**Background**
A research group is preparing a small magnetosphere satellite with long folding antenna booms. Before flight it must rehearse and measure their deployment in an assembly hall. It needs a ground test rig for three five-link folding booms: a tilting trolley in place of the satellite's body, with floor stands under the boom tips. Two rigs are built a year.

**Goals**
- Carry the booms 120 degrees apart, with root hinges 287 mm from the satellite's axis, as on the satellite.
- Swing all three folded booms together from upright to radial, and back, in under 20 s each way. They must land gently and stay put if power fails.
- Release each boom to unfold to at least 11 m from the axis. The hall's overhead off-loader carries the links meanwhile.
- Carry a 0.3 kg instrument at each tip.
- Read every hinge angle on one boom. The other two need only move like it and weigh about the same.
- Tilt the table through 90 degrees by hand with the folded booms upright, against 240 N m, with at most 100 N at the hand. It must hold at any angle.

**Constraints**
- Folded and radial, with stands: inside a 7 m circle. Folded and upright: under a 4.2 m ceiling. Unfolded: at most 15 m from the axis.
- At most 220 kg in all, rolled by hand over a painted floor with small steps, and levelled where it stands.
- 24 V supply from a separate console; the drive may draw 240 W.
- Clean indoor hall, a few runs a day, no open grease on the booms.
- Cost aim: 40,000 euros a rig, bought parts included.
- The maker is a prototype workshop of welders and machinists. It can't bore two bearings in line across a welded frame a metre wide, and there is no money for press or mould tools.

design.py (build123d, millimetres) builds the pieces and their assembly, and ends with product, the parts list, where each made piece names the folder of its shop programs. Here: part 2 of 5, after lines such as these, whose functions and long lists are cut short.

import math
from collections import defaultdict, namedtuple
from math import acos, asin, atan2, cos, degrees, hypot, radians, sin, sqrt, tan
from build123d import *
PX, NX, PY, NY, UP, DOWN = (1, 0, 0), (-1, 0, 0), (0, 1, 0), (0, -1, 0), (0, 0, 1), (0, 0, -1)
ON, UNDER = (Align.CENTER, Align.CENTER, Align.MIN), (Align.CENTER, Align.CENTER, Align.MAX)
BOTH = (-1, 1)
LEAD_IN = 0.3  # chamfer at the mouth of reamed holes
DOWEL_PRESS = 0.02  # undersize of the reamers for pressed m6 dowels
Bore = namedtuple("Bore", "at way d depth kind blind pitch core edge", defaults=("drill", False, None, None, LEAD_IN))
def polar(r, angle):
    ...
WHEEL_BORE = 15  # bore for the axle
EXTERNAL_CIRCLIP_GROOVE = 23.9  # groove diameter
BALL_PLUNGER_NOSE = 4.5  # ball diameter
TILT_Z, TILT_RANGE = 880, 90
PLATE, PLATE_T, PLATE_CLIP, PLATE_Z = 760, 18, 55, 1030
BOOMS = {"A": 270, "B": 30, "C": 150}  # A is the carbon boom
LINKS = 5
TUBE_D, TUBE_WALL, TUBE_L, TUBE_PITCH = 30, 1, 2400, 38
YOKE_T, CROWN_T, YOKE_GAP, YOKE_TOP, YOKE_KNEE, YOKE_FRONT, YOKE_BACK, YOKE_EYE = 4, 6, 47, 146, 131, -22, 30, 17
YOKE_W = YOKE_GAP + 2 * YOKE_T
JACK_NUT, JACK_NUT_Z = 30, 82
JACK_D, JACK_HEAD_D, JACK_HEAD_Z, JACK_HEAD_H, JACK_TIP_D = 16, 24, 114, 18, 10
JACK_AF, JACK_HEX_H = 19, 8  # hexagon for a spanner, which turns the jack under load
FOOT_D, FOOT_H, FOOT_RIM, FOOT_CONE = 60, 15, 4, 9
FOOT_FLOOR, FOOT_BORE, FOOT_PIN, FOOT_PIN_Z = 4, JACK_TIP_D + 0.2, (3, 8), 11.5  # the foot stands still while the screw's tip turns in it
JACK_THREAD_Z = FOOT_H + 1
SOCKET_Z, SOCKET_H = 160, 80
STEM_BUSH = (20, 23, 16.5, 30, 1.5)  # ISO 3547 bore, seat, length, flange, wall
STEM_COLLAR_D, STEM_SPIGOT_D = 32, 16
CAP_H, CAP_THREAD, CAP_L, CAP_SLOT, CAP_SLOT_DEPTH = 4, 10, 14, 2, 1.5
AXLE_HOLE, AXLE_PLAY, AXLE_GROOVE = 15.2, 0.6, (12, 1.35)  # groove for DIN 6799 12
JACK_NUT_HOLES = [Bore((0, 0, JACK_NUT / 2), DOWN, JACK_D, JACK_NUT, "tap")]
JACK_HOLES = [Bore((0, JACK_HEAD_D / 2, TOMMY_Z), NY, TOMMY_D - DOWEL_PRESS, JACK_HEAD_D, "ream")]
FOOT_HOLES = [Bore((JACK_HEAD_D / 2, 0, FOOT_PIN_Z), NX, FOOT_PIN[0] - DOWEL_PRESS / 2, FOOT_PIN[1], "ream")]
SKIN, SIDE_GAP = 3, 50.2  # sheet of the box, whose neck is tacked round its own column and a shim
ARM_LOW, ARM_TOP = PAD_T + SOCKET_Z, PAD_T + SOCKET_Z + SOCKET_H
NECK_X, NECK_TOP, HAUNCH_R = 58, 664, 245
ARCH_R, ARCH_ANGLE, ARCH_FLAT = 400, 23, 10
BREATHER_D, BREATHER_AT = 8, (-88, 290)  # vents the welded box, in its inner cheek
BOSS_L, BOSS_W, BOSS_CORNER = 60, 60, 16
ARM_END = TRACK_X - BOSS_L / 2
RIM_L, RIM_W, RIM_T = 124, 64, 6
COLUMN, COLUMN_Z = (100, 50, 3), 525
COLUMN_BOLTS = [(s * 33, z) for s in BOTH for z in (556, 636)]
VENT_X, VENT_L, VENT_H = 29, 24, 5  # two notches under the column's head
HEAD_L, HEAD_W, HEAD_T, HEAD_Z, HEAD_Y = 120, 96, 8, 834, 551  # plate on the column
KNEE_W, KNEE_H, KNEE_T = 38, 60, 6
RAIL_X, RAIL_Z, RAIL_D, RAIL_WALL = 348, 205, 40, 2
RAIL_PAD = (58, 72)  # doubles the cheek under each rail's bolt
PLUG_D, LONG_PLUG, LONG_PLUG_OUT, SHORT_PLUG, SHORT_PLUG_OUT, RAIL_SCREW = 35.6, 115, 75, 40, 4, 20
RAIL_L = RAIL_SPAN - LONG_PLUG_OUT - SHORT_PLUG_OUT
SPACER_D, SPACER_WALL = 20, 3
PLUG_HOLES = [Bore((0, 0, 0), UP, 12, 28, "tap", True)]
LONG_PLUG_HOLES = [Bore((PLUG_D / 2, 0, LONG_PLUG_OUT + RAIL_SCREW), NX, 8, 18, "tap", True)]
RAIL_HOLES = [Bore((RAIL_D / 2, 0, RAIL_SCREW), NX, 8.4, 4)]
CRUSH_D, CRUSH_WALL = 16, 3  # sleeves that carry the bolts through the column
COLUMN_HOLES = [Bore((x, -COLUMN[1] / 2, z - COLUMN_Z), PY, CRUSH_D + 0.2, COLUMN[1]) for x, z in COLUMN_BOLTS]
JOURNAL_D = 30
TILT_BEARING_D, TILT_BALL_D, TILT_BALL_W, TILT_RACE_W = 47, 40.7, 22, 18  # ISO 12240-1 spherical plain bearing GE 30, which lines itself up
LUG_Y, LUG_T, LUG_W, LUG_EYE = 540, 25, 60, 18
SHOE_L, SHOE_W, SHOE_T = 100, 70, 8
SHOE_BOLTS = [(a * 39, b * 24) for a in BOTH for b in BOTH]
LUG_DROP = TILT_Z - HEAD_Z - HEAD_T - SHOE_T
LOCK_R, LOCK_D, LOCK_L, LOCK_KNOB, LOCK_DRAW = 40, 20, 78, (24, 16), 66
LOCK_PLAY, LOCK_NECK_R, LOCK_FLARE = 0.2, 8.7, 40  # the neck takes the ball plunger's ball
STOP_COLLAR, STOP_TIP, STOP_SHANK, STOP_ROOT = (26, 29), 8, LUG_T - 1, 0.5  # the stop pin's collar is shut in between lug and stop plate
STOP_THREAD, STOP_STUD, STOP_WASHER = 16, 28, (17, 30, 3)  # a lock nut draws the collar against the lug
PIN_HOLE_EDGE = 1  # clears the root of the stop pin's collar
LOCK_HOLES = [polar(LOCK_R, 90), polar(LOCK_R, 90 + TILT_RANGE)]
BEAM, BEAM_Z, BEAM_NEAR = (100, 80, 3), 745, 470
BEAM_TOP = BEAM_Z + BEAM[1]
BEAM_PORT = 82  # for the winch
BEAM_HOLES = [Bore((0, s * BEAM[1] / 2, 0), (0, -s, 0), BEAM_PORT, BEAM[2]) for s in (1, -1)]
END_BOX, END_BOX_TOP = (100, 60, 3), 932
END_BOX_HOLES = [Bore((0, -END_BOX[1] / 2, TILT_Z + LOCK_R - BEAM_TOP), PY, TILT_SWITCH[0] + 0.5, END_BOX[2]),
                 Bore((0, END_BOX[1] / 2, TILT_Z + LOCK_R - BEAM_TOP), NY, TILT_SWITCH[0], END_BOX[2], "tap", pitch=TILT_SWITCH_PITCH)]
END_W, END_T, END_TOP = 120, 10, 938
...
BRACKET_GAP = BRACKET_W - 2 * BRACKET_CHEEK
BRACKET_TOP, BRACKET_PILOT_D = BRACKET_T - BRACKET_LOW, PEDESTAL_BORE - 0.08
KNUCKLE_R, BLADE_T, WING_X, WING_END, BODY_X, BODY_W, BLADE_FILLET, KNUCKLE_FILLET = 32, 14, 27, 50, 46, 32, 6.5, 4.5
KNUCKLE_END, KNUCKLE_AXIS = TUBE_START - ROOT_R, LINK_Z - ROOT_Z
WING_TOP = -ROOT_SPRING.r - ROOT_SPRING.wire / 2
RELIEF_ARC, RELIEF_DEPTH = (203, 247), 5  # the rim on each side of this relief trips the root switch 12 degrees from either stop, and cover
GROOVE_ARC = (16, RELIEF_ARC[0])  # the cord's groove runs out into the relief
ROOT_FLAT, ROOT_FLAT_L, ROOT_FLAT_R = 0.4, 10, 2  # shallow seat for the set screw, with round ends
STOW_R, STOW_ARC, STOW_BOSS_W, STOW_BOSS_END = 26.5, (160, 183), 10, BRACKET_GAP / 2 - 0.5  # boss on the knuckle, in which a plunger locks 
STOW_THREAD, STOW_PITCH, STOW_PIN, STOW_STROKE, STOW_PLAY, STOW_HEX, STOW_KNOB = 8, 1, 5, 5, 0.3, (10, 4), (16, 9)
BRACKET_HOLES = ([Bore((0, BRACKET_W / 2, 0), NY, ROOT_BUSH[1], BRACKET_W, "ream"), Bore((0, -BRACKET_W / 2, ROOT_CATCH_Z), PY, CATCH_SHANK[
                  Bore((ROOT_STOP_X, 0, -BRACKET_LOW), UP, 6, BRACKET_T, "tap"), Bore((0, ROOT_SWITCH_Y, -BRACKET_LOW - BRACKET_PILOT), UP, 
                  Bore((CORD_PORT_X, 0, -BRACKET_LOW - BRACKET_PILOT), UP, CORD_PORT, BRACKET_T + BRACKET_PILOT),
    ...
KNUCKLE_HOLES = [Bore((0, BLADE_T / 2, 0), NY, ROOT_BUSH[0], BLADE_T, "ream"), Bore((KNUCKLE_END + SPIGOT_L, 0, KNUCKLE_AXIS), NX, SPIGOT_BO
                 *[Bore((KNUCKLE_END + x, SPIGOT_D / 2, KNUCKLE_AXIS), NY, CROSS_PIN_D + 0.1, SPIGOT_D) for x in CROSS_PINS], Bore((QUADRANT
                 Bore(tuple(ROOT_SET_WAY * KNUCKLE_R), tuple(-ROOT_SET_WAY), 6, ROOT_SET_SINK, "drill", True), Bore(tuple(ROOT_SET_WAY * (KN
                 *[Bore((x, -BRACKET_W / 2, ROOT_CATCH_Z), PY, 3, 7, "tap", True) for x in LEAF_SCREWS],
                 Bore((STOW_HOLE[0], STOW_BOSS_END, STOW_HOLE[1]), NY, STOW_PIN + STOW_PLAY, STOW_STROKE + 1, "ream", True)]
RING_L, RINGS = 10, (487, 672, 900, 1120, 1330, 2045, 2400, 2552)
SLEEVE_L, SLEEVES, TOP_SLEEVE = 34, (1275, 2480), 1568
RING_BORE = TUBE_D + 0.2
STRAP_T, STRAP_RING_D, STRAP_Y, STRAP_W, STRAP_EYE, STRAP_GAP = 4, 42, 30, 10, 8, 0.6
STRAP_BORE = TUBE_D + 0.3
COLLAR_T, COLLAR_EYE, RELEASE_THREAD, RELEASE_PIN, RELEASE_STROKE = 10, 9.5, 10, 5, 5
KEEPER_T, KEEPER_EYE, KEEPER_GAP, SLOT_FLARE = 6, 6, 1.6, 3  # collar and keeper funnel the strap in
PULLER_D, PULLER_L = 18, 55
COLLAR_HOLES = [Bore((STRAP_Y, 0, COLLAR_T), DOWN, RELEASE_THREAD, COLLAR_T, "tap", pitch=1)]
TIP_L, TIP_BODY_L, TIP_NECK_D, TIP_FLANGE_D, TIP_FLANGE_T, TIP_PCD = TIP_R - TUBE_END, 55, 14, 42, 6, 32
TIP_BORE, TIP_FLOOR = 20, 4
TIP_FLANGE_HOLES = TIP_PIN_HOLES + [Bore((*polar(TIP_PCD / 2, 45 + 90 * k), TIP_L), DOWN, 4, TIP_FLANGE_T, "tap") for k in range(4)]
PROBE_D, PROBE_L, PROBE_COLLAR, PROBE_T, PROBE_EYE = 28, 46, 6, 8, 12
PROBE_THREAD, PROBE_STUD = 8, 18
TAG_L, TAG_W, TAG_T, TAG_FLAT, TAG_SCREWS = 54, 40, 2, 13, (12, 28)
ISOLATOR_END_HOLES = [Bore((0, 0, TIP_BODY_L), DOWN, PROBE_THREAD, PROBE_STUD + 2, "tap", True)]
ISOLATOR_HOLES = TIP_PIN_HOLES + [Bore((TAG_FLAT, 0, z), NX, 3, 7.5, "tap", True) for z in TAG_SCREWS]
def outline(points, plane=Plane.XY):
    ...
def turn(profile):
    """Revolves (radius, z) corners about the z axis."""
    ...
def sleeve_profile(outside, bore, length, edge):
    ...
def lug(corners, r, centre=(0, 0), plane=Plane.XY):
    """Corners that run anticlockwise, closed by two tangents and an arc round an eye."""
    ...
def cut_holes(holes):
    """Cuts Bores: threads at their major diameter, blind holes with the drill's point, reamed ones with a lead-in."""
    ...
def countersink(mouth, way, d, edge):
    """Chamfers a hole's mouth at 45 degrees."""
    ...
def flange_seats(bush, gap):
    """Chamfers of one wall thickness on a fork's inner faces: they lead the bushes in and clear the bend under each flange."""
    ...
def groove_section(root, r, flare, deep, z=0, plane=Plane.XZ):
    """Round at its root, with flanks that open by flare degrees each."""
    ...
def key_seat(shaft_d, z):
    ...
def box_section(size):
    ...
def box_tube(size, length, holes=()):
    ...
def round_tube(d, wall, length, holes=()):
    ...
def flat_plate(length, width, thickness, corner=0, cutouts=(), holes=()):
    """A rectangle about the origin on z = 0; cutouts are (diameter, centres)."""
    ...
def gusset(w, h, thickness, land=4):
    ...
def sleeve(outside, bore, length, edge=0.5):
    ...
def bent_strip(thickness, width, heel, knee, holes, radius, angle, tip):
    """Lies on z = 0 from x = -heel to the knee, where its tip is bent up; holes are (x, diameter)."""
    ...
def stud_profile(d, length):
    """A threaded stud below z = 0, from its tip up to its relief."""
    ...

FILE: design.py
def make_castor_cap():
    r = STEM_COLLAR_D / 2
    with BuildPart() as cap:
        turn(stud_profile(CAP_THREAD, CAP_L) + [(r, 0), (r, CAP_H - 1), (r - 1, CAP_H), (0, CAP_H)])
        with Locations((0, 0, CAP_H)):
            Box(2 * STEM_COLLAR_D, CAP_SLOT, CAP_SLOT_DEPTH, align=UNDER, mode=Mode.SUBTRACT)
    return cap.part


def make_jack_nut():
    with BuildPart() as nut:
        Box(JACK_NUT, YOKE_GAP, JACK_NUT)
        cut_holes(JACK_NUT_HOLES)
    return nut.part


def make_jack_screw():
    tip, r, root, head, top = JACK_TIP_D / 2, JACK_D / 2, JACK_D / 2 - 1.5, JACK_HEAD_D / 2, JACK_HEAD_Z + JACK_HEAD_H
    neck, low, high = head - FOOT_PIN[1] - 0.5, FOOT_PIN_Z - 2, FOOT_PIN_Z + 2
    with BuildPart() as screw:
        turn([(0, FOOT_FLOOR), (tip - 1, FOOT_FLOOR), (tip, FOOT_FLOOR + 1), (tip, low), (neck, low), (neck, high), (tip, high), (tip, JACK_THREAD_Z), (root, JACK_THREAD_Z), (r, JACK_THREAD_Z + 1.5),
              (r, JACK_HEAD_Z - 4), (root, JACK_HEAD_Z - 4), (root, JACK_HEAD_Z), (head, JACK_HEAD_Z), (head, top - 2), (head - 2, top), (0, top)])
        with BuildSketch(Plane.XY.offset(top)):
            Circle(JACK_HEAD_D)
            RegularPolygon(JACK_AF / 2, 6, major_radius=False, mode=Mode.SUBTRACT)
        extrude(amount=-JACK_HEX_H, mode=Mode.SUBTRACT)
        cut_holes(JACK_HOLES)
    return screw.part


def make_jack_foot():
    r, boss = FOOT_BORE / 2, JACK_HEAD_D / 2
    with BuildPart() as foot:
        turn([(0, 0), (FOOT_D / 2, 0), (FOOT_D / 2, FOOT_RIM), (boss, FOOT_CONE), (boss, FOOT_H), (r + LEAD_IN, FOOT_H), (r, FOOT_H - LEAD_IN), (r, FOOT_FLOOR), (0, FOOT_FLOOR)])
        cut_holes(FOOT_HOLES)
    return foot.part


def make_wheel_axle():
    r, groove, clip, end = WHEEL_BORE / 2 - 0.07, AXLE_GROOVE[0] / 2, -YOKE_W - AXLE_PLAY, -YOKE_W - 5
    with BuildPart() as axle:
        turn([(0, end), (r - 1, end), (r, end + 1), (r, clip - AXLE_GROOVE[1]), (groove, clip - AXLE_GROOVE[1]), (groove, clip), (r, clip), (r, 0), (11, 0), (11, 3), (10, 4), (0, 4)])
    return axle.part


# ================================================================ Trolley
def haunch(inset, side=1):
    """The side frame's upper edge from the neck to the arm's end, moved into the frame by inset."""
    x, z = NECK_X + HAUNCH_R, ARM_TOP + HAUNCH_R
    arc = [(side * (x + u), z + v) for u, v in (polar(HAUNCH_R + inset, a) for a in (180, 225, 270))]
    Line((arc[0][0], NECK_TOP), arc[0])
    ThreePointArc(*arc)
    Line(arc[2], (side * ARM_END, ARM_TOP - inset))


ARCH_RUN = 2 * ARCH_R * sin(radians(ARCH_ANGLE)) + ARCH_FLAT * cos(radians(ARCH_ANGLE))
ARCH_RISE = 2 * ARCH_R * (1 - cos(radians(ARCH_ANGLE))) + ARCH_FLAT * sin(radians(ARCH_ANGLE))


def arch(inset):
    """The side frame's lower edge from end to end, moved into the frame by inset."""
    crown = [(u, ARM_LOW + ARCH_RISE - ARCH_R + v) for u, v in (polar(ARCH_R + inset, 90 + k * ARCH_ANGLE) for k in (1, 0, -1))]
    ThreePointArc(*crown)
    for side in BOTH:
        arc = [(side * (ARCH_RUN + u), ARM_LOW + ARCH_R + v) for u, v in (polar(ARCH_R - inset, 270 - k * ARCH_ANGLE / 2) for k in (2, 1, 0))]
        Line(crown[1 + side], arc[0])
        ThreePointArc(*arc)
        Line(arc[2], (side * ARM_END, ARM_LOW + inset))


def side_cheek(vented):
    with BuildPart() as cheek:
        with BuildSketch():
            with BuildLine():
                arch(0)
                Line((-NECK_X, NECK_TOP), (NECK_X, NECK_TOP))
                for side in BOTH:
                    haunch(0, side)
                    Line((side * ARM_END, ARM_LOW), (side * ARM_END, ARM_TOP))
            make_face()
            with Locations(*COLUMN_BOLTS):
                Circle(4.5, mode=Mode.SUBTRACT)
            with Locations((-RAIL_X, RAIL_Z), (RAIL_X, RAIL_Z)):
                Circle(6.5, mode=Mode.SUBTRACT)
            if vented:
                with Locations(BREATHER_AT):
                    Circle(BREATHER_D / 2, mode=Mode.SUBTRACT)
        extrude(amount=SKIN, dir=UP)
    return cheek.part


def make_side_cheek():
    return side_cheek(False)


def make_inner_cheek():
    return side_cheek(True)


def make_upper_strip():
    with BuildPart() as strip:
        with BuildSketch(Plane.XZ):
            with BuildLine():
                haunch(0)
                haunch(SKIN)
                Line((NECK_X - SKIN, NECK_TOP), (NECK_X, NECK_TOP))
                Line((ARM_END, ARM_TOP - SKIN), (ARM_END, ARM_TOP))
            make_face()
        extrude(amount=SIDE_GAP / 2, both=True)
        cut_holes(UPPER_STRIP_HOLES)
    return strip.part


def make_lower_strip():
    with BuildPart() as strip:
        with BuildSketch(Plane.XZ):
            with BuildLine():
                arch(0)
                arch(SKIN)
                for side in BOTH:
                    Line((side * ARM_END, ARM_LOW), (side * ARM_END, ARM_LOW + SKIN))
            make_face()
        extrude(amount=SIDE_GAP / 2, both=True)
    return strip.part


BOSS_HOLES = [Bore((0, 0, SOCKET_H), DOWN, STEM_BUSH[1], SOCKET_H, "ream", edge=STEM_BUSH[4])]


def make_castor_boss():
    with BuildPart() as boss:
        with BuildSketch() as plan:
            Rectangle(BOSS_L, BOSS_W)
            fillet(plan.vertices().group_by(Axis.X)[-1], BOSS_CORNER)
        extrude(amount=SOCKET_H)
        cut_holes(BOSS_HOLES)
        countersink((0, 0, 0), UP, STEM_BUSH[1], STEM_BUSH[4])
    return boss.part


def make_neck_rim():
    with BuildPart() as rim:
        with BuildSketch():
            RectangleRounded(RIM_L, RIM_W, 3)
            RectangleRounded(COLUMN[0] + 1, COLUMN[1] + 1, 4, mode=Mode.SUBTRACT)
        extrude(amount=RIM_T)
    return rim.part


def make_column_sleeve():
    return round_tube(CRUSH_D, CRUSH_WALL, COLUMN[1])


def make_rail_pad():
    return flat_plate(*RAIL_PAD, SKIN, 3, [(13, [(0, 0)])])


def make_rail_spacer():
    return round_tube(SPACER_D, SPACER_WALL, SIDE_GAP)


SEAT_HOLES = [Bore((0, 0, 0), DOWN, CLEVIS_THREAD, SEAT_H, "tap")]


def make_stay_seat():
    with BuildPart() as seat:
        Cylinder(SEAT_D / 2, SEAT_H, align=UNDER)
        chamfer(seat.edges().sort_by(Axis.Z)[-1], 0.5)
        cut_holes(SEAT_HOLES)
    return seat.part


def make_rail():
    return round_tube(RAIL_D, RAIL_WALL, RAIL_L, RAIL_HOLES)


def rail_plug(length, holes):
    with BuildPart() as plug:
        Cylinder(PLUG_D / 2, length, align=ON)
        chamfer(plug.edges().filter_by(GeomType.CIRCLE), 1)
        cut_holes(holes)
    return plug.part


def make_long_plug():
    return rail_plug(LONG_PLUG, PLUG_HOLES + LONG_PLUG_HOLES)


def make_short_plug():
    return rail_plug(SHORT_PLUG, PLUG_HOLES)


def make_column():
    with BuildPart() as column:
        extrude(box_section(COLUMN), HEAD_Z - COLUMN_Z)
        with BuildSketch(Plane.XZ):
            with Locations(*[(s * VENT_X, HEAD_Z - COLUMN_Z) for s in BOTH]):
                RectangleRounded(VENT_L, 2 * VENT_H, VENT_H - 1)
        extrude(amount=COLUMN[1], mode=Mode.SUBTRACT)
        cut_holes(COLUMN_HOLES)
    return column.part


HEAD_HOLES = [Bore((x, y + HEAD_Y - LUG_Y, HEAD_T), DOWN, 8, HEAD_T, "tap") for x, y in SHOE_BOLTS]


def make_column_head():
    return flat_plate(HEAD_L, HEAD_W, HEAD_T, 3, holes=HEAD_HOLES)


def make_column_knee():
    return gusset(KNEE_W, KNEE_H, KNEE_T, 6)


def make_bearing_shoe():
    return flat_plate(SHOE_L, SHOE_W, SHOE_T, 4, [(10, SHOE_BOLTS)])  # wide holes set the cradle's end play


def make_bearing_lug():
    with BuildPart() as block:
        extrude(lug([(-LUG_W / 2, 0), (-LUG_W / 2, -LUG_DROP), (LUG_W / 2, -LUG_DROP), (LUG_W / 2, 0)], LUG_EYE, (0, LOCK_R)), LUG_T, UP)
        cut_holes([*LUG_HOLES, LUG_SEAT, LUG_PLUNGER])
        countersink((0, LOCK_R, 0), UP, LOCK_D, PIN_HOLE_EDGE)
    return block.part


def make_lock_pin():
    r, knob, high = LOCK_D / 2 - 0.04, LOCK_KNOB[0] / 2, LOCK_KNOB[1]
    with BuildPart() as pin:
        turn([(0, -LOCK_L), (r - 1, -LOCK_L), (r, 2 - LOCK_L), (r, 0), (knob, 0), (knob, 4), (knob - 3, 4), (knob - 3, high - 5), (knob, high - 5), (knob, high - 1), (knob - 1, high), (0, high)])
        revolve(groove_section(LOCK_NECK_R, BALL_PLUNGER_NOSE / 2, LOCK_FLARE, 2, -LUG_T / 2), Axis.Z, mode=Mode.SUBTRACT)
    return pin.part


def trunnion_profile(start, shoulder):
    """From its plate on z = 0, which lies start from the rig's centre."""
    r, neck, end = JOURNAL_D / 2 - 0.02, TRUNNION_D / 2, TRUNNION_END - start
    return [(0, 1 - TRUNNION_PLATE_T), (r - 1, 1 - TRUNNION_PLATE_T), (r, 2 - TRUNNION_PLATE_T), (r, 0), (neck, 0), (neck, shoulder - start), (r, shoulder - start), (r, end - 2), (r - 1, end), (0, end)]


def make_trunnion():
    with BuildPart() as trunnion:
        turn(trunnion_profile(TRUNNION_Y, SHOULDER_Y))
    return trunnion.part


def make_drive_trunnion():
    with BuildPart() as trunnion:
        turn(trunnion_profile(DRIVE_TRUNNION_Y, WORM_Y))
        extrude(key_seat(JOURNAL_D, WORM_KEY_Z), KEY_W, mode=Mode.SUBTRACT)
    return trunnion.part


def make_trunnion_spacer():
    return sleeve(TRUNNION_D, JOURNAL_D + 0.2, SHOULDER_Y - WORM_Y - WORM_CASE[1])


def make_trunnion_plate():
    return flat_plate(END_W, TRUNNION_PLATE_H, TRUNNION_PLATE_T, 3, [(9, TRUNNION_BOLTS), (JOURNAL_D + 0.2, [(0, 0)])], TRUNNION_PLATE_HOLES)


def make_stop_pin():
    """Its stud lies below z = 0; above follow the shank in the lug, the collar and the tip in the stop plate."""
    r, collar, front = LOCK_D / 2 - 0.025, STOP_COLLAR[0] / 2, STOP_SHANK + STOP_COLLAR[1]
    with BuildPart() as pin:
        turn(stud_profile(STOP_THREAD, STOP_STUD) + [(r - 0.5, 0), (r, 0.5), (r, STOP_SHANK - STOP_ROOT), (r + STOP_ROOT, STOP_SHANK), (collar, STOP_SHANK), (collar, front), (r, front),
                                                     (r, front + STOP_TIP - 0.5), (r - 0.5, front + STOP_TIP), (0, front + STOP_TIP)])
    return pin.part


def make_stop_plate():
    with BuildPart() as plate:  # bolted to the worm gearbox, which the stop pin so keeps from turning
        with BuildSketch():
            with Locations((0, (LOCK_R + LOCK_D - STOP_PLATE_R) / 2)):
                SlotCenterToCenter(LOCK_R + LOCK_D - STOP_PLATE_R, 2 * STOP_PLATE_R, rotation=90)
            Circle(TRUNNION_D / 2 + 1, mode=Mode.SUBTRACT)
            with Locations(*[spot(Rot(0, 0, -WORM_SLOPE), *at) for at in WORM_SCREWS]):
                Circle(4.5, mode=Mode.SUBTRACT)
        extrude(amount=STOP_PLATE_T)
        cut_holes(STOP_PLATE_HOLES)
    return plate.part


WORM_AXIS = Plane((0, -WORM_CENTRES, WORM_CASE[1] / 2), x_dir=NY, z_dir=PX)


def quadrant(play, arc, mode=Mode.ADD):
    """The worm wheel's toothed part, or the room that it swings in."""
    r, low, high = WORM_CENTRES - WORM_D / 2 - 0.5 + play, (WORM_CASE[1] - WORM_WHEEL_W) / 2 - play, (WORM_CASE[1] + WORM_WHEEL_W) / 2 + play
    start = Plane.XZ.rotated((0, 0, 270 - (TILT_RANGE + WORM_WHEEL_ARC) / 2))
    revolve(outline([(WORM_HUB_D / 2 - 1, low), (r, low), (r, high), (WORM_HUB_D / 2 - 1, high)], start), Axis.Z, arc, mode=mode)


def make_tilt_gearbox():
    with BuildPart() as case:
        Cylinder(WORM_CASE[0] / 2, WORM_CASE[1], align=ON)
        fillet(case.edges().filter_by(GeomType.CIRCLE), 4)
        with Locations(WORM_AXIS):
            Cylinder(WORM_BARREL[0] / 2, WORM_BARREL[1])
            Cylinder(WORM_D / 2 + 0.5, WORM_L + 0.1, mode=Mode.SUBTRACT)
            Cylinder(WORM_SHAFT_D / 2 + 0.03, WORM_BARREL[1], align=ON, mode=Mode.SUBTRACT)
        Cylinder(WORM_HUB_D / 2 + 0.03, WORM_CASE[1], align=ON, mode=Mode.SUBTRACT)
        quadrant(0.1, WORM_WHEEL_ARC + TILT_RANGE, Mode.SUBTRACT)
        cut_holes(WORM_CASE_HOLES)
    return case.part


def make_tilt_wheel():
    with BuildPart() as wheel:
        turn(sleeve_profile(WORM_HUB_D, JOURNAL_D, WORM_CASE[1], 0.5))
        with BuildSketch(Plane.XY.offset(WORM_CASE[1])):
            Circle(WORM_HUB_D / 2)
            Circle(TRUNNION_D / 2, mode=Mode.SUBTRACT)
        extrude(amount=-1, mode=Mode.SUBTRACT)
        quadrant(0, WORM_WHEEL_ARC)
        Box(JOURNAL_D / 2 + KEYWAY_DEPTH, KEY_W, WORM_CASE[1], rotation=(0, 0, WORM_SLOPE), align=(Align.MIN, Align.CENTER, Align.MIN), mode=Mode.SUBTRACT)
    return wheel.part


def make_tilt_worm():
    with BuildPart() as worm:
        Cylinder(WORM_D / 2, WORM_L)
        Cylinder(WORM_SHAFT_D / 2, CRANK_AT, align=ON)
        Box(WORM_SQUARE, WORM_SQUARE, CRANK_AT + CRANK_HUB[1], align=ON)
    return worm.part


def make_tilt_crank():
    width, thickness = CRANK_ARM
    with BuildPart() as crank:
        with Locations((CRANK_R, 0, CRANK_SET - 3)):
            Cylinder(CRANK_GRIP[0] / 2, CRANK_GRIP[1], align=ON)
        fillet(crank.edges().sort_by(Axis.Z)[-1], 4)
        extrude(outline([(0, 3), (CRANK_R, CRANK_SET), (CRANK_R, CRANK_SET + thickness), (0, 3 + thickness)], Plane.XZ), width / 2, both=True)
        Cylinder(CRANK_HUB[0] / 2, CRANK_HUB[1], align=ON)
        Box(WORM_SQUARE, WORM_SQUARE, CRANK_HUB[1], align=ON, mode=Mode.SUBTRACT)
    return crank.part


def make_tilt_bearing_ball():
    with BuildPart() as ring:
        with BuildSketch(Plane.XZ):
            Circle(TILT_BALL_D / 2)
            with Locations((JOURNAL_D / 2, 0)):
                Rectangle(TILT_BALL_D, TILT_BALL_W, align=(Align.MIN, Align.CENTER), mode=Mode.INTERSECT)
        revolve(axis=Axis.Z)
    return ring.part


def make_tilt_bearing_race():
    with BuildPart() as ring:
        Cylinder(TILT_BEARING_D / 2, TILT_RACE_W)
        chamfer(ring.edges().filter_by(GeomType.CIRCLE), 0.6)
        Sphere(TILT_BALL_D / 2 + 0.03, mode=Mode.SUBTRACT)
    return ring.part


END_HOLES = [Bore((*at, END_T), DOWN, 8, END_T, "tap") for at in TRUNNION_BOLTS] + [Bore((*at, END_T), DOWN, TRUNNION_DOWEL[0] - DOWEL_PRESS, END_T, "ream") for at in TRUNNION_DOWELS]


def make_cradle_end():
    with BuildPart() as plate:
        with BuildSketch():
            with Locations((0, (END_TOP + BEAM_Z - 5) / 2 - TILT_Z)):
                RectangleRounded(END_W, END_TOP - BEAM_Z + 5, 3)
            with Locations(*LOCK_HOLES):
                Circle(LOCK_D / 2 + 1, mode=Mode.SUBTRACT)
        extrude(amount=END_T)
        cut_holes(END_HOLES)
    return plate.part


def make_cradle_beam():
    with BuildPart() as beam:
        extrude(box_section(BEAM), BEAM_NEAR)
        extrude(box_section(BEAM), -BEAM_FAR)
        cut_holes(BEAM_HOLES)
    return beam.part


def make_end_box():
    return box_tube(END_BOX, END_BOX_TOP - BEAM_TOP, END_BOX_HOLES)


def make_end_box_lid():
    return flat_plate(END_BOX[0], END_BOX[1], SKIN, 2 * END_BOX[2])


def make_upright():
    return box_tube(UPRIGHT, FRAME_LOW - BEAM_TOP)


def channel(length, holes):
    web, flange, wall = CHANNEL
    with BuildPart() as bar:
        with BuildSketch():
            Rectangle(web, flange, align=(Align.CENTER, Align.MIN))
            with Locations((0, wall)):
                Rectangle(web - 2 * wall, flange, align=(Align.CENTER, Align.MIN), mode=Mode.SUBTRACT)
        extrude(amount=length / 2, both=True)
        cut_holes(holes)
    return bar.part


def make_end_channel():
    return channel(2 * FRAME_X, END_CHANNEL_HOLES)


def make_side_channel():
    return channel(2 * FRAME_Y, SIDE_CHANNEL_HOLES)


def make_stay_ear():
    with BuildPart() as ear:
        with BuildSketch() as face:
            with Locations((-EAR_REACH, 0)):
                Rectangle(EAR_L, EAR_W, align=(Align.MIN, Align.CENTER))
            fillet(face.vertices().group_by(Axis.X)[-1], 5)
            Circle(CLEVIS_THREAD / 2 + 0.5, mode=Mode.SUBTRACT)
        extrude(amount=EAR_T)
    return ear.part


CLEVIS_PROFILE = stud_profile(CLEVIS_THREAD, CLEVIS_STUD) + [(CLEVIS_D / 2, 0), (CLEVIS_D / 2, CLEVIS_H - 2), (CLEVIS_D / 2 - 2, CLEVIS_H), (0, CLEVIS_H)]


def make_clevis():
    with BuildPart() as clevis:
        turn(CLEVIS_PROFILE)
        with BuildSketch(Plane.XY.offset(CLEVIS_FLOOR)):
            Rectangle(2 * CLEVIS_D, CLEVIS_SLOT)
            with Locations(*[(0, s * (CLEVIS_AF / 2 + 5)) for s in BOTH]):
                Rectangle(2 * CLEVIS_D, 10)
        extrude(amount=CLEVIS_H, mode=Mode.SUBTRACT)
        cut_holes(CLEVIS_HOLES)
    return clevis.part


def stay_rod(length):
    with BuildPart() as rod:
        Cylinder(STAY_EYE_D / 2, STAY_ROD_D + 0.2, rotation=(90, 0, 0))
        Cylinder(STAY_ROD_D / 2, length, align=ON)
        with Locations((0, 0, length)):
            Cylinder(STAY_THREAD / 2, STAY_THREAD_L, align=UNDER)
        Cylinder(STAY_PIN_D / 2 + 0.1, STAY_EYE_D, rotation=(90, 0, 0), mode=Mode.SUBTRACT)
    return rod.part


def make_lower_stay_rod():
    return stay_rod(LOWER_ROD_L)


def make_upper_stay_rod():
    return stay_rod(UPPER_ROD_L)


def make_turnbuckle():
    r, bore, end = BUCKLE_D / 2, STAY_THREAD / 2, BUCKLE_L / 2
    with BuildPart() as buckle:
        turn([(bore, -end), (r - 4, -end), (r, 10 - end), (r, end - 10), (r - 4, end), (bore, end)])
        with BuildSketch(Plane.XZ):
            SlotOverall(BUCKLE_L - 2 * BUCKLE_NUT, STAY_THREAD + 2, rotation=90)
        extrude(amount=BUCKLE_D, both=True, mode=Mode.SUBTRACT)
    return buckle.part


def make_stay_pin():
    r = STAY_PIN_D / 2 - 0.03
    with BuildPart() as pin:
        turn([(0, -38), (r - 1, -38), (r, -37), (r, 0), (7, 0), (7, 12), (11, 15), (11, 20), (3, 20), (3, 23), (0, 23)])
    return pin.part


# ================================================================ Winch
def make_winch_mount():
    with BuildPart() as mount:
        with BuildSketch():
            Circle(HOUSING_D / 2 + 4)
            Circle(BEAM_PORT / 2, mode=Mode.SUBTRACT)
            with Locations((LEAD_PORT_X, 0)):
                Circle((LEAD_PORT + 0.5) / 2, mode=Mode.SUBTRACT)
            for r, d in ((MOUNT_BOLT_R, 9), (HOUSING_SCREW_R, 6)):
                with Locations(*[polar(r, a) for a in MOUNT_ANGLES]):
                    Circle(d / 2, mode=Mode.SUBTRACT)
        extrude(amount=MOUNT_T)
    return mount.part


HOUSING_SPIGOT_R = REGISTER_D / 2 - 0.15


def make_winch_housing():
    with BuildPart() as housing:
        with BuildSketch(Plane.XZ):
            with Locations((HOUSING_D / 2, 0)):
                Rectangle(HOUSING_WALL, HOUSING_H, align=(Align.MAX, Align.MIN))
            with Locations(*[(HOUSING_D / 2, FIN_START + k * FIN_PITCH) for k in range(FINS)]):
                Rectangle(FIN_DEPTH, FIN_GAP, align=(Align.MAX, Align.MIN), mode=Mode.SUBTRACT)
            with Locations((0, 0), (0, HOUSING_H)):
                Rectangle(REGISTER_D, 2 * REGISTER_H, mode=Mode.SUBTRACT)
        revolve(axis=Axis.Z)
        with Locations((0, -HOUSING_FLAT - 5, BOX_Z - HOUSING_Z)):
            Box(HOUSING_D, 10, SADDLE_H + 2, mode=Mode.SUBTRACT)
        cut_holes(HOUSING_TOP_HOLES + HOUSING_LOW_HOLES + HOUSING_SIDE_HOLES)
    return housing.part


def make_winch_cover():
    dome, low, room = COVER_DOME_D / 2, -COVER_T - COVER_DOME_H, COVER_DOME_D / 2 - 2 * COVER_WALL
    with BuildPart() as cover:
        turn([(0, low), (dome - 4, low), (dome, low + 4), (dome, -COVER_T), (HOUSING_D / 2, -COVER_T), (HOUSING_D / 2, 0), (HOUSING_SPIGOT_R, 0), (HOUSING_SPIGOT_R, SPIGOT_H - 1),
              (HOUSING_SPIGOT_R - 1, SPIGOT_H), (room, SPIGOT_H), (room, low + COVER_WALL), (0, low + COVER_WALL)])
        cut_holes(COVER_HOLES)
    return cover.part

def make_motor_flange():
    r, pilot, recess, step = QUILL_PILOT / 2, GEAR_PILOT / 2, GEAR_PILOT_H + 1 - FLANGE_T, SPIGOT_H - FLANGE_T
    with BuildPart() as flange:
        turn([(r, recess), (pilot, recess), (pilot, 0.5 - FLANGE_T), (pilot + 0.5, -FLANGE_T), (HOUSING_SPIGOT_R - 1, -FLANGE_T), (HOUSING_SPIGOT_R, 1 - FLANGE_T), (HOUSING_SPIGOT_R, step),
              (HOUSING_D / 2, step), (HOUSING_D / 2, 0), (r + 0.5, 0), (r, -0.5)])
        cut_holes(FLANGE_HOLES + FLANGE_SUNK_HOLES)
    return flange.part


def make_quill():
    bore, pilot, seat, shoulder = QUILL_BORE / 2, QUILL_PILOT / 2 - 0.02, QUILL_SEAT / 2, QUILL_H - 2 * BALL_BEARING[2]
    with BuildPart() as quill:
        turn([(bore, -QUILL_SPIGOT), (pilot - 0.5, -QUILL_SPIGOT), (pilot, 0.5 - QUILL_SPIGOT), (pilot, 0), (QUILL_FOOT_D / 2, 0), (QUILL_FOOT_D / 2, QUILL_FOOT_T), (QUILL_D / 2, QUILL_FOOT_T),
              (QUILL_D / 2, QUILL_H - 1), (QUILL_D / 2 - 1, QUILL_H), (seat + 0.5, QUILL_H), (seat, QUILL_H - 0.5), (seat, shoulder), (bore, shoulder)])
        cut_holes(QUILL_HOLES)
    return quill.part


def make_drum_shaft():
    end, seat, groove, shoulder, rim = GEAR_SHAFT_D / 2 - 0.02, BALL_BEARING[0] / 2 + 0.005, EXTERNAL_CIRCLIP_GROOVE / 2, BALL_BEARING[3] / 2 - 0.5, DRUM_D / 2
    clip, low, high = DRUM_SEAT - 2 * BALL_BEARING[2], CORD_Z - DRUM_Z - DRUM_W / 2, CORD_Z - DRUM_Z + DRUM_W / 2
    with BuildPart() as shaft:  # the groove takes a DIN 471 25 x 1.2 circlip
        turn([(0, 0), (end - 1, 0), (end, 1), (end, clip - 6), (seat, clip - 5), (seat, clip - 1.3), (groove, clip - 1.3), (groove, clip), (seat, clip), (seat, DRUM_SEAT), (shoulder, DRUM_SEAT),
              (shoulder, low), (rim - 0.5, low), (rim, low + 0.5), (rim, high), (0, high)])
        for z in CORD_LEVELS.values():
            revolve(groove_section(DRUM_R - CORD_D / 2, GROOVE_R, GROOVE_FLARE, 6, z - DRUM_Z), Axis.Z, mode=Mode.SUBTRACT)
        extrude(key_seat(GEAR_SHAFT_D, DRUM_KEY_Z), KEY_W, mode=Mode.SUBTRACT)
        cut_holes(DRUM_HOLES)
    return shaft.part


def make_drum_guard():
    r, skirt, lip, bore = GUARD_D / 2, QUILL_D / 2 + 0.05, BALL_BEARING[1] / 2 + 1, GUARD_BORE / 2
    with BuildPart() as guard:
        turn([(skirt + 0.5, -GUARD_SKIRT), (r, -GUARD_SKIRT), (r, GUARD_H), (bore + 0.5, GUARD_H), (bore, GUARD_H - 0.5), (bore, GUARD_LIP), (lip, GUARD_LIP), (lip, 0), (skirt, 0), (skirt, 0.5 - GUARD_SKIRT)])
        cut_holes(GUARD_HOLES)
    return guard.part


def make_cord_stop():
    with BuildPart() as ball:
        Sphere(SWAGE_BALL / 2)
        Cylinder(SWAGE_D / 2, SWAGE_L, align=ON)
        Cylinder(CORD_D / 2, 2 * SWAGE_L, mode=Mode.SUBTRACT)
    return ball.part


def make_cord_stud():
    """Its nut bears on z = 0."""
    r, swage, mouth = CORD_THREAD / 2, CORD_STUD_D / 2, -CORD_TRIM - CORD_STUD_SWAGE
    with BuildPart() as stud_end:
        turn([(0, -CORD_TRIM - 2), (CORD_D / 2, -CORD_TRIM - 2), (CORD_D / 2, mouth), (swage, mouth), (swage, -CORD_TRIM), (r, -CORD_TRIM), (r, CORD_STUD_OUT - 4), (0, CORD_STUD_OUT - 4)])
        with BuildSketch():  # held by this hexagon while the nut is turned
            RegularPolygon(2, 6, major_radius=False)
        extrude(amount=CORD_STUD_OUT)
    return stud_end.part


def make_coupling():
    with BuildPart() as coupling:
        turn(sleeve_profile(COUPLING_D, GEAR_SHAFT_D, COUPLING_L, 0.5))
        Box(KEYWAY_TO, KEY_W, COUPLING_L, align=(Align.MIN, Align.CENTER, Align.MIN), mode=Mode.SUBTRACT)
        cut_holes(COUPLING_HOLES)
    return coupling.part


def make_winch_gearbox():
    with BuildPart() as case:
        Cylinder(GEARBOX[0] / 2, GEARBOX[1], align=UNDER)
        Cylinder(GEAR_PILOT / 2 - 0.02, GEAR_PILOT_H, align=ON)
        Cylinder(GEAR_COLLAR_D / 2 + 0.05, 60, mode=Mode.SUBTRACT)
        cut_holes(GEARBOX_HOLES)
    return case.part


def make_winch_output():
    r = GEAR_SHAFT_D / 2 - 0.01
    with BuildPart() as shaft:
        turn([(0, -30), (GEAR_COLLAR_D / 2, -30), (GEAR_COLLAR_D / 2, COUPLING_Z), (r, COUPLING_Z), (r, GEAR_SHAFT_L - 1), (r - 1, GEAR_SHAFT_L), (0, GEAR_SHAFT_L)])
        extrude(key_seat(GEAR_SHAFT_D, GEAR_KEY_Z), KEY_W, mode=Mode.SUBTRACT)
    return shaft.part


def make_drive_can(size):
    with BuildPart() as can:
        Cylinder(size[0] / 2, size[1], align=UNDER)
        chamfer(can.edges().filter_by(GeomType.CIRCLE), 2)
    return can.part


def make_sheave():
    with BuildPart() as sheave:
        Cylinder(SHEAVE_D / 2, SHEAVE_W)
        Hole(SHEAVE_RUN / 2)
        revolve(groove_section(SHEAVE_R - CORD_D / 2, GROOVE_R, GROOVE_FLARE, 6), Axis.Z, mode=Mode.SUBTRACT)
    return sheave.part


def make_cord_keeper():
    return bent_strip(KEEP_T, KEEP_W, KEEP_TAIL, KEEP_KNEE, KEEP_HOLES, KEEP_T, 90, KEEP_LIP)


def make_sheave_hanger():
    with BuildPart() as hanger:
        extrude(lug([(HANGER_L / 2, -HANGER_T), (-HANGER_L / 2, -HANGER_T)], HANGER_EYE, (0, -SHEAVE_DROP), Plane.XZ), HANGER_OUT, both=True)
        Box(HANGER_L, HANGER_GAP, 2 * SHEAVE_DROP, align=UNDER, mode=Mode.SUBTRACT)
        Box(HANGER_L, HANGER_W, HANGER_T, align=UNDER)
        cut_holes([*HANGER_HOLES, HANGER_KEEP_HOLE])
    return hanger.part


BOX_PROFILE = [(0, 0), (BOX_D / 2 - 5, 0), (BOX_D / 2, 5), (BOX_D / 2, BOX_L), (BOX_BORE / 2 + 0.5, BOX_L), (BOX_BORE / 2, BOX_L - 0.5), (BOX_BORE / 2, BOX_FLOOR), (0, BOX_FLOOR)]


def make_terminal_box():
    with BuildPart() as box:
        turn(BOX_PROFILE)
        with Locations((0, BOX_FLAT + 5, 0)):
            Box(BOX_D, 10, BOX_L, align=ON, mode=Mode.SUBTRACT)
        cut_holes(BOX_HOLES)
    return box.part


def make_port_liner():
    return sleeve(*PORT_LINER, LEAD_IN)


def make_lead_liner():
    return sleeve(*LEAD_LINER, LEAD_IN)


def make_box_saddle():
    return flat_plate(SADDLE_W, SADDLE_H, SADDLE_T, 6, [(WIRE_PORT + 0.5, [(0, 0)])], SADDLE_HOLES)


def make_box_lid():
    r, spigot = BOX_D / 2, BOX_BORE / 2 - 0.1
    with BuildPart() as lid:
        turn([(0, -SPIGOT_H), (spigot - 0.5, -SPIGOT_H), (spigot, 0.5 - SPIGOT_H), (spigot, 0), (r, 0), (r, LID_T - 1), (r - 1, LID_T), (0, LID_T)])
        cut_holes(LID_HOLES)
    return lid.part


BOARD_HOLES = [polar(BOARD_SCREW_R, a) for a in LID_ANGLES]
HEADERS = {"J1": (-13, -22.5), "J2": (7.3, -22.5), "J3": (-16, -1), "J4": (-16, -7), "J5": (-22, -5), "J6": (-11, 18), "J7": (-2, 18), "J8": (7, 18), "J9": (16, 18)}  # pin 1, y downward
HEADER_PEGS = [(HEADERS[name][0] + x, -HEADERS[name][1] - 6.025) for name in ("J1", "J2") for x in (-5.17, 10.87)]  # Molex Mega-Fit 2 x 2


def make_terminal_board():
    with BuildPart() as board:
        with BuildSketch():
            Circle(BOARD_D / 2)
            with Locations(*BOARD_HOLES):
                Circle(1.6, mode=Mode.SUBTRACT)
            with Locations(*HEADER_PEGS):
                Circle(1.5, mode=Mode.SUBTRACT)
        extrude(amount=BOARD_T)
    return board.part


def make_standoff():
    with BuildPart() as standoff:
        with BuildSketch():
            RegularPolygon(2.75, 6, major_radius=False)
        extrude(amount=STANDOFF_H)
        Cylinder(1.5, 5, align=UNDER)
        with Locations((0, 0, STANDOFF_H)):
            Cylinder(1.5, 5.2, align=UNDER, mode=Mode.SUBTRACT)
    return standoff.part


def make_gland():
    with BuildPart() as gland:
        turn([(4.5, -8), (GLAND_THREAD / 2, -8), (GLAND_THREAD / 2, 0), (12, 0), (12, 22), (8, 28), (4.5, 28)])
        with BuildSketch(Plane.XY, Plane.XY.offset(12)):
            RegularPolygon(12.5, 6, major_radius=False)
            Circle(6, mode=Mode.SUBTRACT)
        extrude(amount=7)
    return gland.part


def make_switch_connector():
    """A mated pair along x, under an adhesive clip on z = 0."""
    with BuildPart() as connector:
        with Locations(Plane((0, 0, -INLINE_D / 2 - 1), z_dir=PX)):
            Cylinder(INLINE_D / 2, INLINE_L, align=ON)
        with Locations((INLINE_L / 4, 0)):
            Box(INLINE_L / 2, 2 * INLINE_D, INLINE_D / 2, align=UNDER)
    return connector.part


def make_cable_plug():
    with BuildPart() as plug:
        turn([(0, 0), (7, 0), (12, 14), (12, 42), (14, 42), (14, 58), (10, 58), (10, 50), (0, 50)])
    return plug.part


# ================================================================ Hub plate and its fittings
def make_hub_plate():
    with BuildPart() as plate:
        with BuildSketch() as face:
            Rectangle(PLATE, PLATE)
            chamfer(face.vertices(), PLATE_CLIP)
        extrude(amount=-PLATE_T)
        with BuildSketch(Plane.XY.offset(-PLATE_T)) as hollows:
            Circle(HOLLOW_R)
            with PolarLocations(PLATE / 4, len(BOOMS), BOOMS["B"]):
                Rectangle(PLATE / 2, HOLLOW_RIB, mode=Mode.SUBTRACT)
            fillet(hollows.vertices().filter_by(lambda v: abs(v.Y) > 1), HOLLOW_CORNER)
        extrude(amount=HOLLOW_DEPTH, mode=Mode.SUBTRACT)
        cut_holes(PLATE_HOLES + PLATE_EDGE_HOLES)
    return plate.part


RIB_SLOPE = degrees(atan2(BLOCK_H - BLOCK_WALL - 2, BLOCK_W - BLOCK_WALL))


def ribbed_block(clip):
    """An angle with its wall at +x, and two ribs that fall from it."""
    x = BLOCK_W / 2
    with BuildPart() as block:
        with BuildSketch() as plan:
            Rectangle(BLOCK_W, BLOCK_L)
            if clip:
                chamfer(plan.vertices().group_by(Axis.X)[0], clip)
        extrude(amount=BLOCK_H)
        with BuildSketch(Plane.XY.offset(BLOCK_WALL)):
            with Locations(*[(x - BLOCK_WALL, k * 2 * BLOCK_RIB) for k in (-1, 0, 1)]):
                RectangleRounded(2 * BLOCK_W, 2 * BLOCK_RIB - BLOCK_WALL, BAY_R, align=(Align.MAX, Align.CENTER))
        extrude(amount=BLOCK_H, mode=Mode.SUBTRACT)
        extrude(outline([(x - BLOCK_WALL, BLOCK_H), (-x, BLOCK_H), (-x, BLOCK_WALL + 2)], Plane.XZ), BLOCK_L, both=True, mode=Mode.SUBTRACT)
        cut_holes(BLOCK_HOLES)
    return block.part


def make_edge_block():
    return ribbed_block(0)


def make_corner_block():
    return ribbed_block(CORNER_CLIP)


def make_edge_tab():
    with BuildPart() as tab:  # its lip lies on the plate and keeps it from turning
        extrude(outline([(0, -TAB_H), (TAB_L, -TAB_H), (TAB_L, TAB_LIP_T), (-TAB_LIP, TAB_LIP_T), (-TAB_LIP, 0), (0, 0)], Plane.XZ), TAB_W / 2, both=True)
        cut_holes(TAB_HOLES)
    return tab.part


def make_pedestal():
    bore, spigot, deep = PEDESTAL_BORE / 2, PEDESTAL_SPIGOT[0] / 2 - 0.02, PEDESTAL_SPIGOT[1]
    with BuildPart() as pedestal:
        turn([(bore, -deep), (spigot - 0.5, -deep), (spigot, 0.5 - deep), (spigot, 0), (PEDESTAL_D / 2, 0), (PEDESTAL_D / 2, PEDESTAL_H), (bore + 0.5, PEDESTAL_H), (bore, PEDESTAL_H - 0.5)])
        with BuildSketch():
            RectangleRounded(PEDESTAL_SQUARE, PEDESTAL_SQUARE, 6)
            Circle(PEDESTAL_SPIGOT[0] / 2, mode=Mode.SUBTRACT)
        extrude(amount=PEDESTAL_FLANGE)
        cut_holes(PEDESTAL_HOLES)
    return pedestal.part


# ================================================================ Booms
def spigot(shoulder, way):
    """The plug that is bonded into a tube, with its lead-in."""
    r = SPIGOT_D / 2
    section = Plane(shoulder, x_dir=way, z_dir=PY)
    revolve(outline([(0, 0), (0, r), (SPIGOT_L - 1, r), (SPIGOT_L, r - 1), (SPIGOT_L, 0)], section), Axis(shoulder, way))


def make_root_bracket():
    half = PEDESTAL_SQUARE / 2
    with BuildPart() as bracket:
        horn = [(-WING_TOP, WING_X - 2), (-WING_TOP, BRACKET_HORN), (0, BRACKET_HORN)]  # the knuckle's wings land on it when the pack is upright
        extrude(outline([(BRACKET_X - half, BRACKET_TOP), (BRACKET_X - half, -BRACKET_LOW), (BRACKET_X + half, -BRACKET_LOW), (BRACKET_X + half, BRACKET_TOP), *horn], Plane.XZ), BRACKET_W / 2, both=True)
        with Locations((BRACKET_X, 0, BRACKET_TOP)):
            Box(PEDESTAL_SQUARE + 2, BRACKET_GAP, 2 * BRACKET_LOW, align=ON, mode=Mode.SUBTRACT)
        with Locations((BRACKET_X, 0, -BRACKET_LOW)):
            Cylinder(BRACKET_PILOT_D / 2, BRACKET_PILOT, align=UNDER)
        chamfer(bracket.faces().sort_by(Axis.Z)[0].edges(), LEAD_IN)
        cut_holes(BRACKET_HOLES)
        flange_seats(ROOT_BUSH, BRACKET_GAP)
    return bracket.part


def make_root_knuckle():
    low, top = -KNUCKLE_R, KNUCKLE_AXIS + TUBE_D / 2
    with BuildPart() as knuckle:
        with BuildSketch(Plane.XZ) as blade:
            Circle(KNUCKLE_R)
            with Locations((0, low)):
                Rectangle(KNUCKLE_END, top - low, align=(Align.MIN, Align.MIN))
            fillet(blade.vertices().sort_by_distance((sqrt(KNUCKLE_R ** 2 - top ** 2), top, 0))[0], BLADE_FILLET)
        extrude(amount=BLADE_T / 2, both=True)
        with BuildSketch(Plane.XZ) as body:
            Polygon((WING_X, low), (KNUCKLE_END, low), (KNUCKLE_END, top), (BODY_X, top), (BODY_X, WING_TOP), (WING_X, WING_TOP), align=None)
            fillet(body.vertices().sort_by_distance((BODY_X, WING_TOP, 0))[0], KNUCKLE_FILLET)
        extrude(amount=BODY_W / 2, both=True)
        extrude(outline([(WING_X, low), (WING_END, low), (WING_END, WING_TOP), (WING_X, WING_TOP)], Plane.XZ), BRACKET_W / 2, both=True)  # the springs bear on these wings
        with BuildSketch(Plane.XZ):
            with BuildLine(mode=Mode.PRIVATE):
                path = CenterArc((0, 0), KNUCKLE_R - RELIEF_DEPTH + BLADE_FILLET, RELIEF_ARC[0], RELIEF_ARC[1] - RELIEF_ARC[0])
            SlotArc(path, 2 * BLADE_FILLET)
        extrude(amount=BLADE_T / 2, both=True, mode=Mode.SUBTRACT)
        with BuildSketch(Plane.XZ.offset(-BLADE_T / 2)):
            with BuildLine(mode=Mode.PRIVATE):
                path = CenterArc((0, 0), STOW_R, STOW_ARC[0], STOW_ARC[1] - STOW_ARC[0])
            SlotArc(path, STOW_BOSS_W)
        extrude(amount=STOW_BOSS_END - BLADE_T / 2, dir=PY)
        groove = groove_section(QUADRANT_R - CORD_D / 2, GROOVE_R, 0, 3, plane=Plane.XY.rotated((0, -GROOVE_ARC[0], 0)))
        revolve(groove, Axis((0, 0, 0), NY), GROOVE_ARC[1] - GROOVE_ARC[0], mode=Mode.SUBTRACT)
        spigot((KNUCKLE_END, 0, KNUCKLE_AXIS), PX)
        cut_holes(KNUCKLE_HOLES)
    return knuckle.part


def hinge_half(width, gap, short, holes, lead_in=0, bush=None):
    """A channel with two eyes; the springs' legs lie on the ledge inside it."""
    with BuildPart() as half:
        with BuildSketch(Plane.XZ) as side:
            add(lug([(-HINGE_BACK, TUBE_D / 2 - OFFSET), (-HINGE_BACK, -HINGE_LOW), (-short, -HINGE_LOW), (-short, THROAT_Z)], HINGE_EYE))
            fillet(side.vertices().sort_by_distance((-short, THROAT_Z, 0))[0], THROAT_R)
        extrude(amount=width / 2, both=True)
        if lead_in:
            chamfer(half.faces().filter_by(Axis.Y).edges(), lead_in)
        for back, floor in HINGE_POCKETS:
            with BuildSketch(Plane.XY.offset(floor)):
                RectangleRounded(2 * back, gap, POCKET_R)
            extrude(amount=2 * HINGE_LOW, mode=Mode.SUBTRACT)
        spigot((-HINGE_BACK, 0, -OFFSET), NX)
        cut_holes(holes)
        if bush:
            flange_seats(bush, gap)
    return half.part


def make_hinge_fork():
    return hinge_half(FORK_W, FORK_GAP, FORK_SHORT, FORK_HOLES, bush=FOLD_BUSH)


def make_hinge_tongue():
    return hinge_half(TONGUE_W, TONGUE_GAP, 0, TONGUE_HOLES, TONGUE_LEAD_IN)


def hinge_shaft(d, span, necks=(), neck_w=0, spool=0):
    """A headed pin about z = 0, with a D-shaped end at +z; necks take a set screw."""
    r, end, stub, head = (d - SHAFT_PLAY) / 2, span / 2, STUB_D / 2, -span / 2 - 0.2
    side = [p for z in necks for p in ((r, z - neck_w / 2), (r - NECK_DEPTH, z - neck_w / 2), (r - NECK_DEPTH, z + neck_w / 2), (r, z + neck_w / 2))]
    if r > stub:
        side += [(r, end - 1), (r - 0.5, end - 0.5), (stub, end - 0.5)]
    rim, back = d / 2 + 2, head - SHAFT_HEAD
    crown = [(rim, back - spool - SHAFT_HEAD), (rim, back - spool), (r, back - spool), (r, back)] * bool(spool) + [(rim, back)]
    with BuildPart() as shaft:
        turn([(0, crown[0][1]), *crown, (rim, head), (r, head), *side, (stub, end + STUB_L - 0.5), (stub - 0.5, end + STUB_L), (0, end + STUB_L)])
        with Locations((STUB_FLAT, 0, end + 1)):
            Box(d, d, STUB_L, align=(Align.MIN, Align.CENTER, Align.MIN), mode=Mode.SUBTRACT)
    return shaft.part


def make_fold_shaft():
    return hinge_shaft(FOLD_BUSH[0], FORK_W, (-SET_Y, SET_Y), 2.6, SPOOL_W)


def make_root_shaft():
    with BuildPart() as shaft:  # 470 MPa with the winch's whole pull on one cord, 210 with the pack on its level stop
        add(hinge_shaft(ROOT_BUSH[0], BRACKET_W))
        with BuildSketch(Plane.XZ):
            with Locations(((ROOT_BUSH[0] - SHAFT_PLAY) / 2 - ROOT_FLAT, 0)):
                RectangleRounded(ROOT_FLAT_L, ROOT_FLAT_L, ROOT_FLAT_R, align=(Align.MIN, Align.CENTER))
        extrude(amount=ROOT_BUSH[0], both=True, mode=Mode.SUBTRACT)
    return shaft.part


def make_stow_plunger():
    """Its hexagon seats on z = 0."""
    with BuildPart() as body:
        Cylinder(STOW_THREAD / 2, BRACKET_CHEEK, align=UNDER)
        with BuildSketch():
            RegularPolygon(STOW_HEX[0] / 2, 6, major_radius=False)
        extrude(amount=STOW_HEX[1])
        Hole(STOW_PIN / 2 + 0.03)
    return body.part


def make_stow_pin():
    """Drawn back, in its rest position."""
    r, knob, low = STOW_PIN / 2, STOW_KNOB[0] / 2, STOW_HEX[1] + STOW_STROKE
    top = low + STOW_KNOB[1]
    with BuildPart() as pin:
        turn([(0, -BRACKET_CHEEK), (r - 0.4, -BRACKET_CHEEK), (r, 0.4 - BRACKET_CHEEK), (r, low), (knob - 3, low), (knob, top - 4), (knob, top - 1), (knob - 1, top), (0, top)])
    return pin.part


def make_damper_half():
    """Case or rotor, about the y axis, with its lever next to the other's."""
    x, z = ANCHOR_AT
    spread = degrees(acos((DAMPER_D / 2 - DAMPER_EYE) / hypot(x, z)))
    with BuildPart() as half:
        with BuildSketch(Plane.XZ.offset(0.02)):
            Circle(DAMPER_D / 2)
        extrude(amount=DAMPER_L / 2)
        corners = [polar(DAMPER_D / 2 - 1, degrees(atan2(z, x)) + s * spread) for s in (1, -1)]
        extrude(lug(corners, DAMPER_EYE, ANCHOR_AT, Plane.XZ.offset(0.02)), DAMPER_LEVER, NY)
        with BuildSketch(Plane.XZ.offset(0.02)):
            with Locations(ANCHOR_AT):
                Circle(ANCHOR_D / 2 + 0.1 + DAMPER_LEVER)
        extrude(amount=DAMPER_COLLAR, dir=PY)
        with BuildSketch(Plane.XZ):
            Circle(DAMPER_BORE / 2)
            with Locations(ANCHOR_AT):
                Circle(ANCHOR_D / 2 + 0.1)
        extrude(amount=DAMPER_L, both=True, mode=Mode.SUBTRACT)
    return half.part


def make_root_arbor():
    return sleeve(*ROOT_ARBOR, LEAD_IN)


def coil_tips(coil):
    end = Vector(*polar(coil.r, 360 * coil.turns), coil.turns * coil.pitch)
    return (coil.r, -coil.legs[0], 0), tuple(end + Vector(polar(coil.legs[1], 360 * coil.turns + 90)))


def torsion_spring(coil):
    points = [(*polar(coil.r, 30 * k), coil.pitch * k / 12) for k in range(round(12 * coil.turns) + 1)]
    first, last = coil_tips(coil)
    with BuildPart() as spring:
        with BuildLine() as path:
            Line(first, points[0])
            Spline(*points, tangents=(PY, (*polar(1, 360 * coil.turns + 90), 0)), tangent_scalars=(1, 1))
            Line(points[-1], last)
        with BuildSketch(Plane(first, z_dir=PY)):
            Circle(coil.wire / 2)
        sweep(path=path.wire())
    return spring.part


def make_fold_spring():
    return torsion_spring(FOLD_SPRING)


def make_root_spring():
    return torsion_spring(ROOT_SPRING)


LEAF_HOLES = [(0, CATCH_D + 0.2)] + [(-x, 3.2) for x in LEAF_SCREWS]


def make_latch_leaf():
    """Its catch hole lies at the origin; the tip is lead-in and finger tab."""
    return bent_strip(LEAF_T, LEAF_W, LEAF_HEEL, LEAF_KNEE, LEAF_HOLES, LEAF_BEND, LEAF_ANGLE, LEAF_TIP)


def catch_pin(nose):
    shank, long, collar, seat = CATCH_SHANK[0] / 2 - 0.02, CATCH_SHANK[1], CATCH_COLLAR[0] / 2, CATCH_COLLAR[1]
    with BuildPart() as pin:
        turn([(0, -long), (shank - 0.3, -long), (shank, 0.8 - long), (shank, 0), (collar, 0), (collar, seat), (CATCH_D / 2, seat), *nose, (0, nose[-1][1])])
    return pin.part


def make_latch_pin():
    return catch_pin([(CATCH_D / 2, CATCH_H - 1), (CATCH_D / 2 - 1, CATCH_H)])


def make_detent_pin():
    return catch_pin([(CATCH_D / 2 - DETENT_H / tan(radians(DETENT_SLOPE)), CATCH_COLLAR[1] + DETENT_H)])


def make_boom_tube():
    with BuildPart() as tube:
        with BuildSketch(Plane.YZ):
            Circle(TUBE_D / 2)
            Circle(TUBE_D / 2 - TUBE_WALL, mode=Mode.SUBTRACT)
        extrude(amount=TUBE_L)
        cut_holes(TUBE_HOLES)
    return tube.part


def make_rest_ring():
    return sleeve(TUBE_PITCH, RING_BORE, RING_L, LEAD_IN)


def make_rest_sleeve():
    return sleeve(TUBE_PITCH, RING_BORE, SLEEVE_L, LEAD_IN)


def make_tie_strap():
    """Rings the last tube, and reaches down beside the pack to the first, whose axis is the origin."""
    high = (LINKS - 1) * TUBE_PITCH
    with BuildPart() as strap:
        with BuildSketch():
            with Locations((0, high)):
                Circle(STRAP_RING_D / 2)
                Rectangle(STRAP_Y, STRAP_W, align=(Align.MIN, Align.CENTER))
                Circle(STRAP_BORE / 2, mode=Mode.SUBTRACT)
            with Locations((STRAP_Y, high / 2)):
                SlotCenterToCenter(high, STRAP_W, rotation=90)
            with Locations((STRAP_Y, 0)):
                Circle(STRAP_EYE)
                Circle(RELEASE_PIN / 2 + 0.3, mode=Mode.SUBTRACT)
        extrude(amount=STRAP_T)
    return strap.part


def lugged_ring(thickness, eye, holes=()):
    """Its chamfered top faces the strap."""
    with BuildPart() as ring:
        with BuildSketch() as face:
            Circle(STRAP_RING_D / 2)
            with Locations((STRAP_Y / 2, 0)):
                SlotCenterToCenter(STRAP_Y, 2 * eye)
            fillet(face.vertices().filter_by_position(Axis.X, 0, STRAP_RING_D / 2), 6)
        extrude(amount=thickness)
        chamfer(ring.faces().sort_by(Axis.Z)[-1].edges(), SLOT_FLARE)
        Hole(STRAP_BORE / 2)
        cut_holes(holes)
    return ring.part


def make_release_collar():
    return lugged_ring(COLLAR_T, COLLAR_EYE, COLLAR_HOLES)


def make_strap_keeper():
    # Keeps the strap's eye on the release pin when the pack sags
    return lugged_ring(KEEPER_T, KEEPER_EYE)


def make_pin_puller():
    """Its threaded nose ends on z = 0."""
    bore, nose, tail = RELEASE_PIN / 2 + 0.03, RELEASE_THREAD / 2, -COLLAR_T - PULLER_L
    with BuildPart() as body:
        turn([(bore, 0), (nose, 0), (nose, -COLLAR_T), (PULLER_D / 2, -COLLAR_T), (PULLER_D / 2, tail), (bore, tail),
              (bore, -16 - RELEASE_STROKE), (4, -16 - RELEASE_STROKE), (4, -14), (bore, -14)])
    return body.part


def make_puller_pin():
    r = RELEASE_PIN / 2
    with BuildPart() as pin:
        turn([(0, RELEASE_STROKE), (r - 0.5, RELEASE_STROKE), (r, RELEASE_STROKE - 0.5), (r, -14), (3.9, -14), (3.9, -16), (r, -16), (r, -PULLER_L), (0, -PULLER_L)])
    return pin.part

TIP_PLUG = [(0, -TIP_FLOOR), (TIP_BORE / 2, -TIP_FLOOR), (TIP_BORE / 2, -SPIGOT_L), (SPIGOT_D / 2 - 1, -SPIGOT_L), (SPIGOT_D / 2, 1 - SPIGOT_L), (SPIGOT_D / 2, 0), (TUBE_D / 2, 0), (TUBE_D / 2, TIP_BODY_L)]


def make_tip_flange():
    with BuildPart() as tip:
        turn(TIP_PLUG + [(TIP_NECK_D / 2, TIP_BODY_L), (TIP_NECK_D / 2, TIP_L - TIP_FLANGE_T), (TIP_FLANGE_D / 2, TIP_L - TIP_FLANGE_T), (TIP_FLANGE_D / 2, TIP_L), (0, TIP_L)])
        cut_holes(TIP_FLANGE_HOLES)
    return tip.part


def make_tip_isolator():
    with BuildPart() as isolator:
        turn(TIP_PLUG + [(0, TIP_BODY_L)])
        with Locations((TAG_FLAT, 0, -1)):
            Box(TUBE_D, TUBE_D, TIP_BODY_L + 1, align=(Align.MIN, Align.CENTER, Align.MIN), mode=Mode.SUBTRACT)
        cut_holes(ISOLATOR_END_HOLES + ISOLATOR_HOLES)
    return isolator.part


PROBE_PROFILE = stud_profile(PROBE_THREAD, PROBE_STUD) + [(PROBE_D / 2, 0), (PROBE_D / 2, PROBE_L - 3), (PROBE_D / 2 - 3, PROBE_L), (0, PROBE_L)]
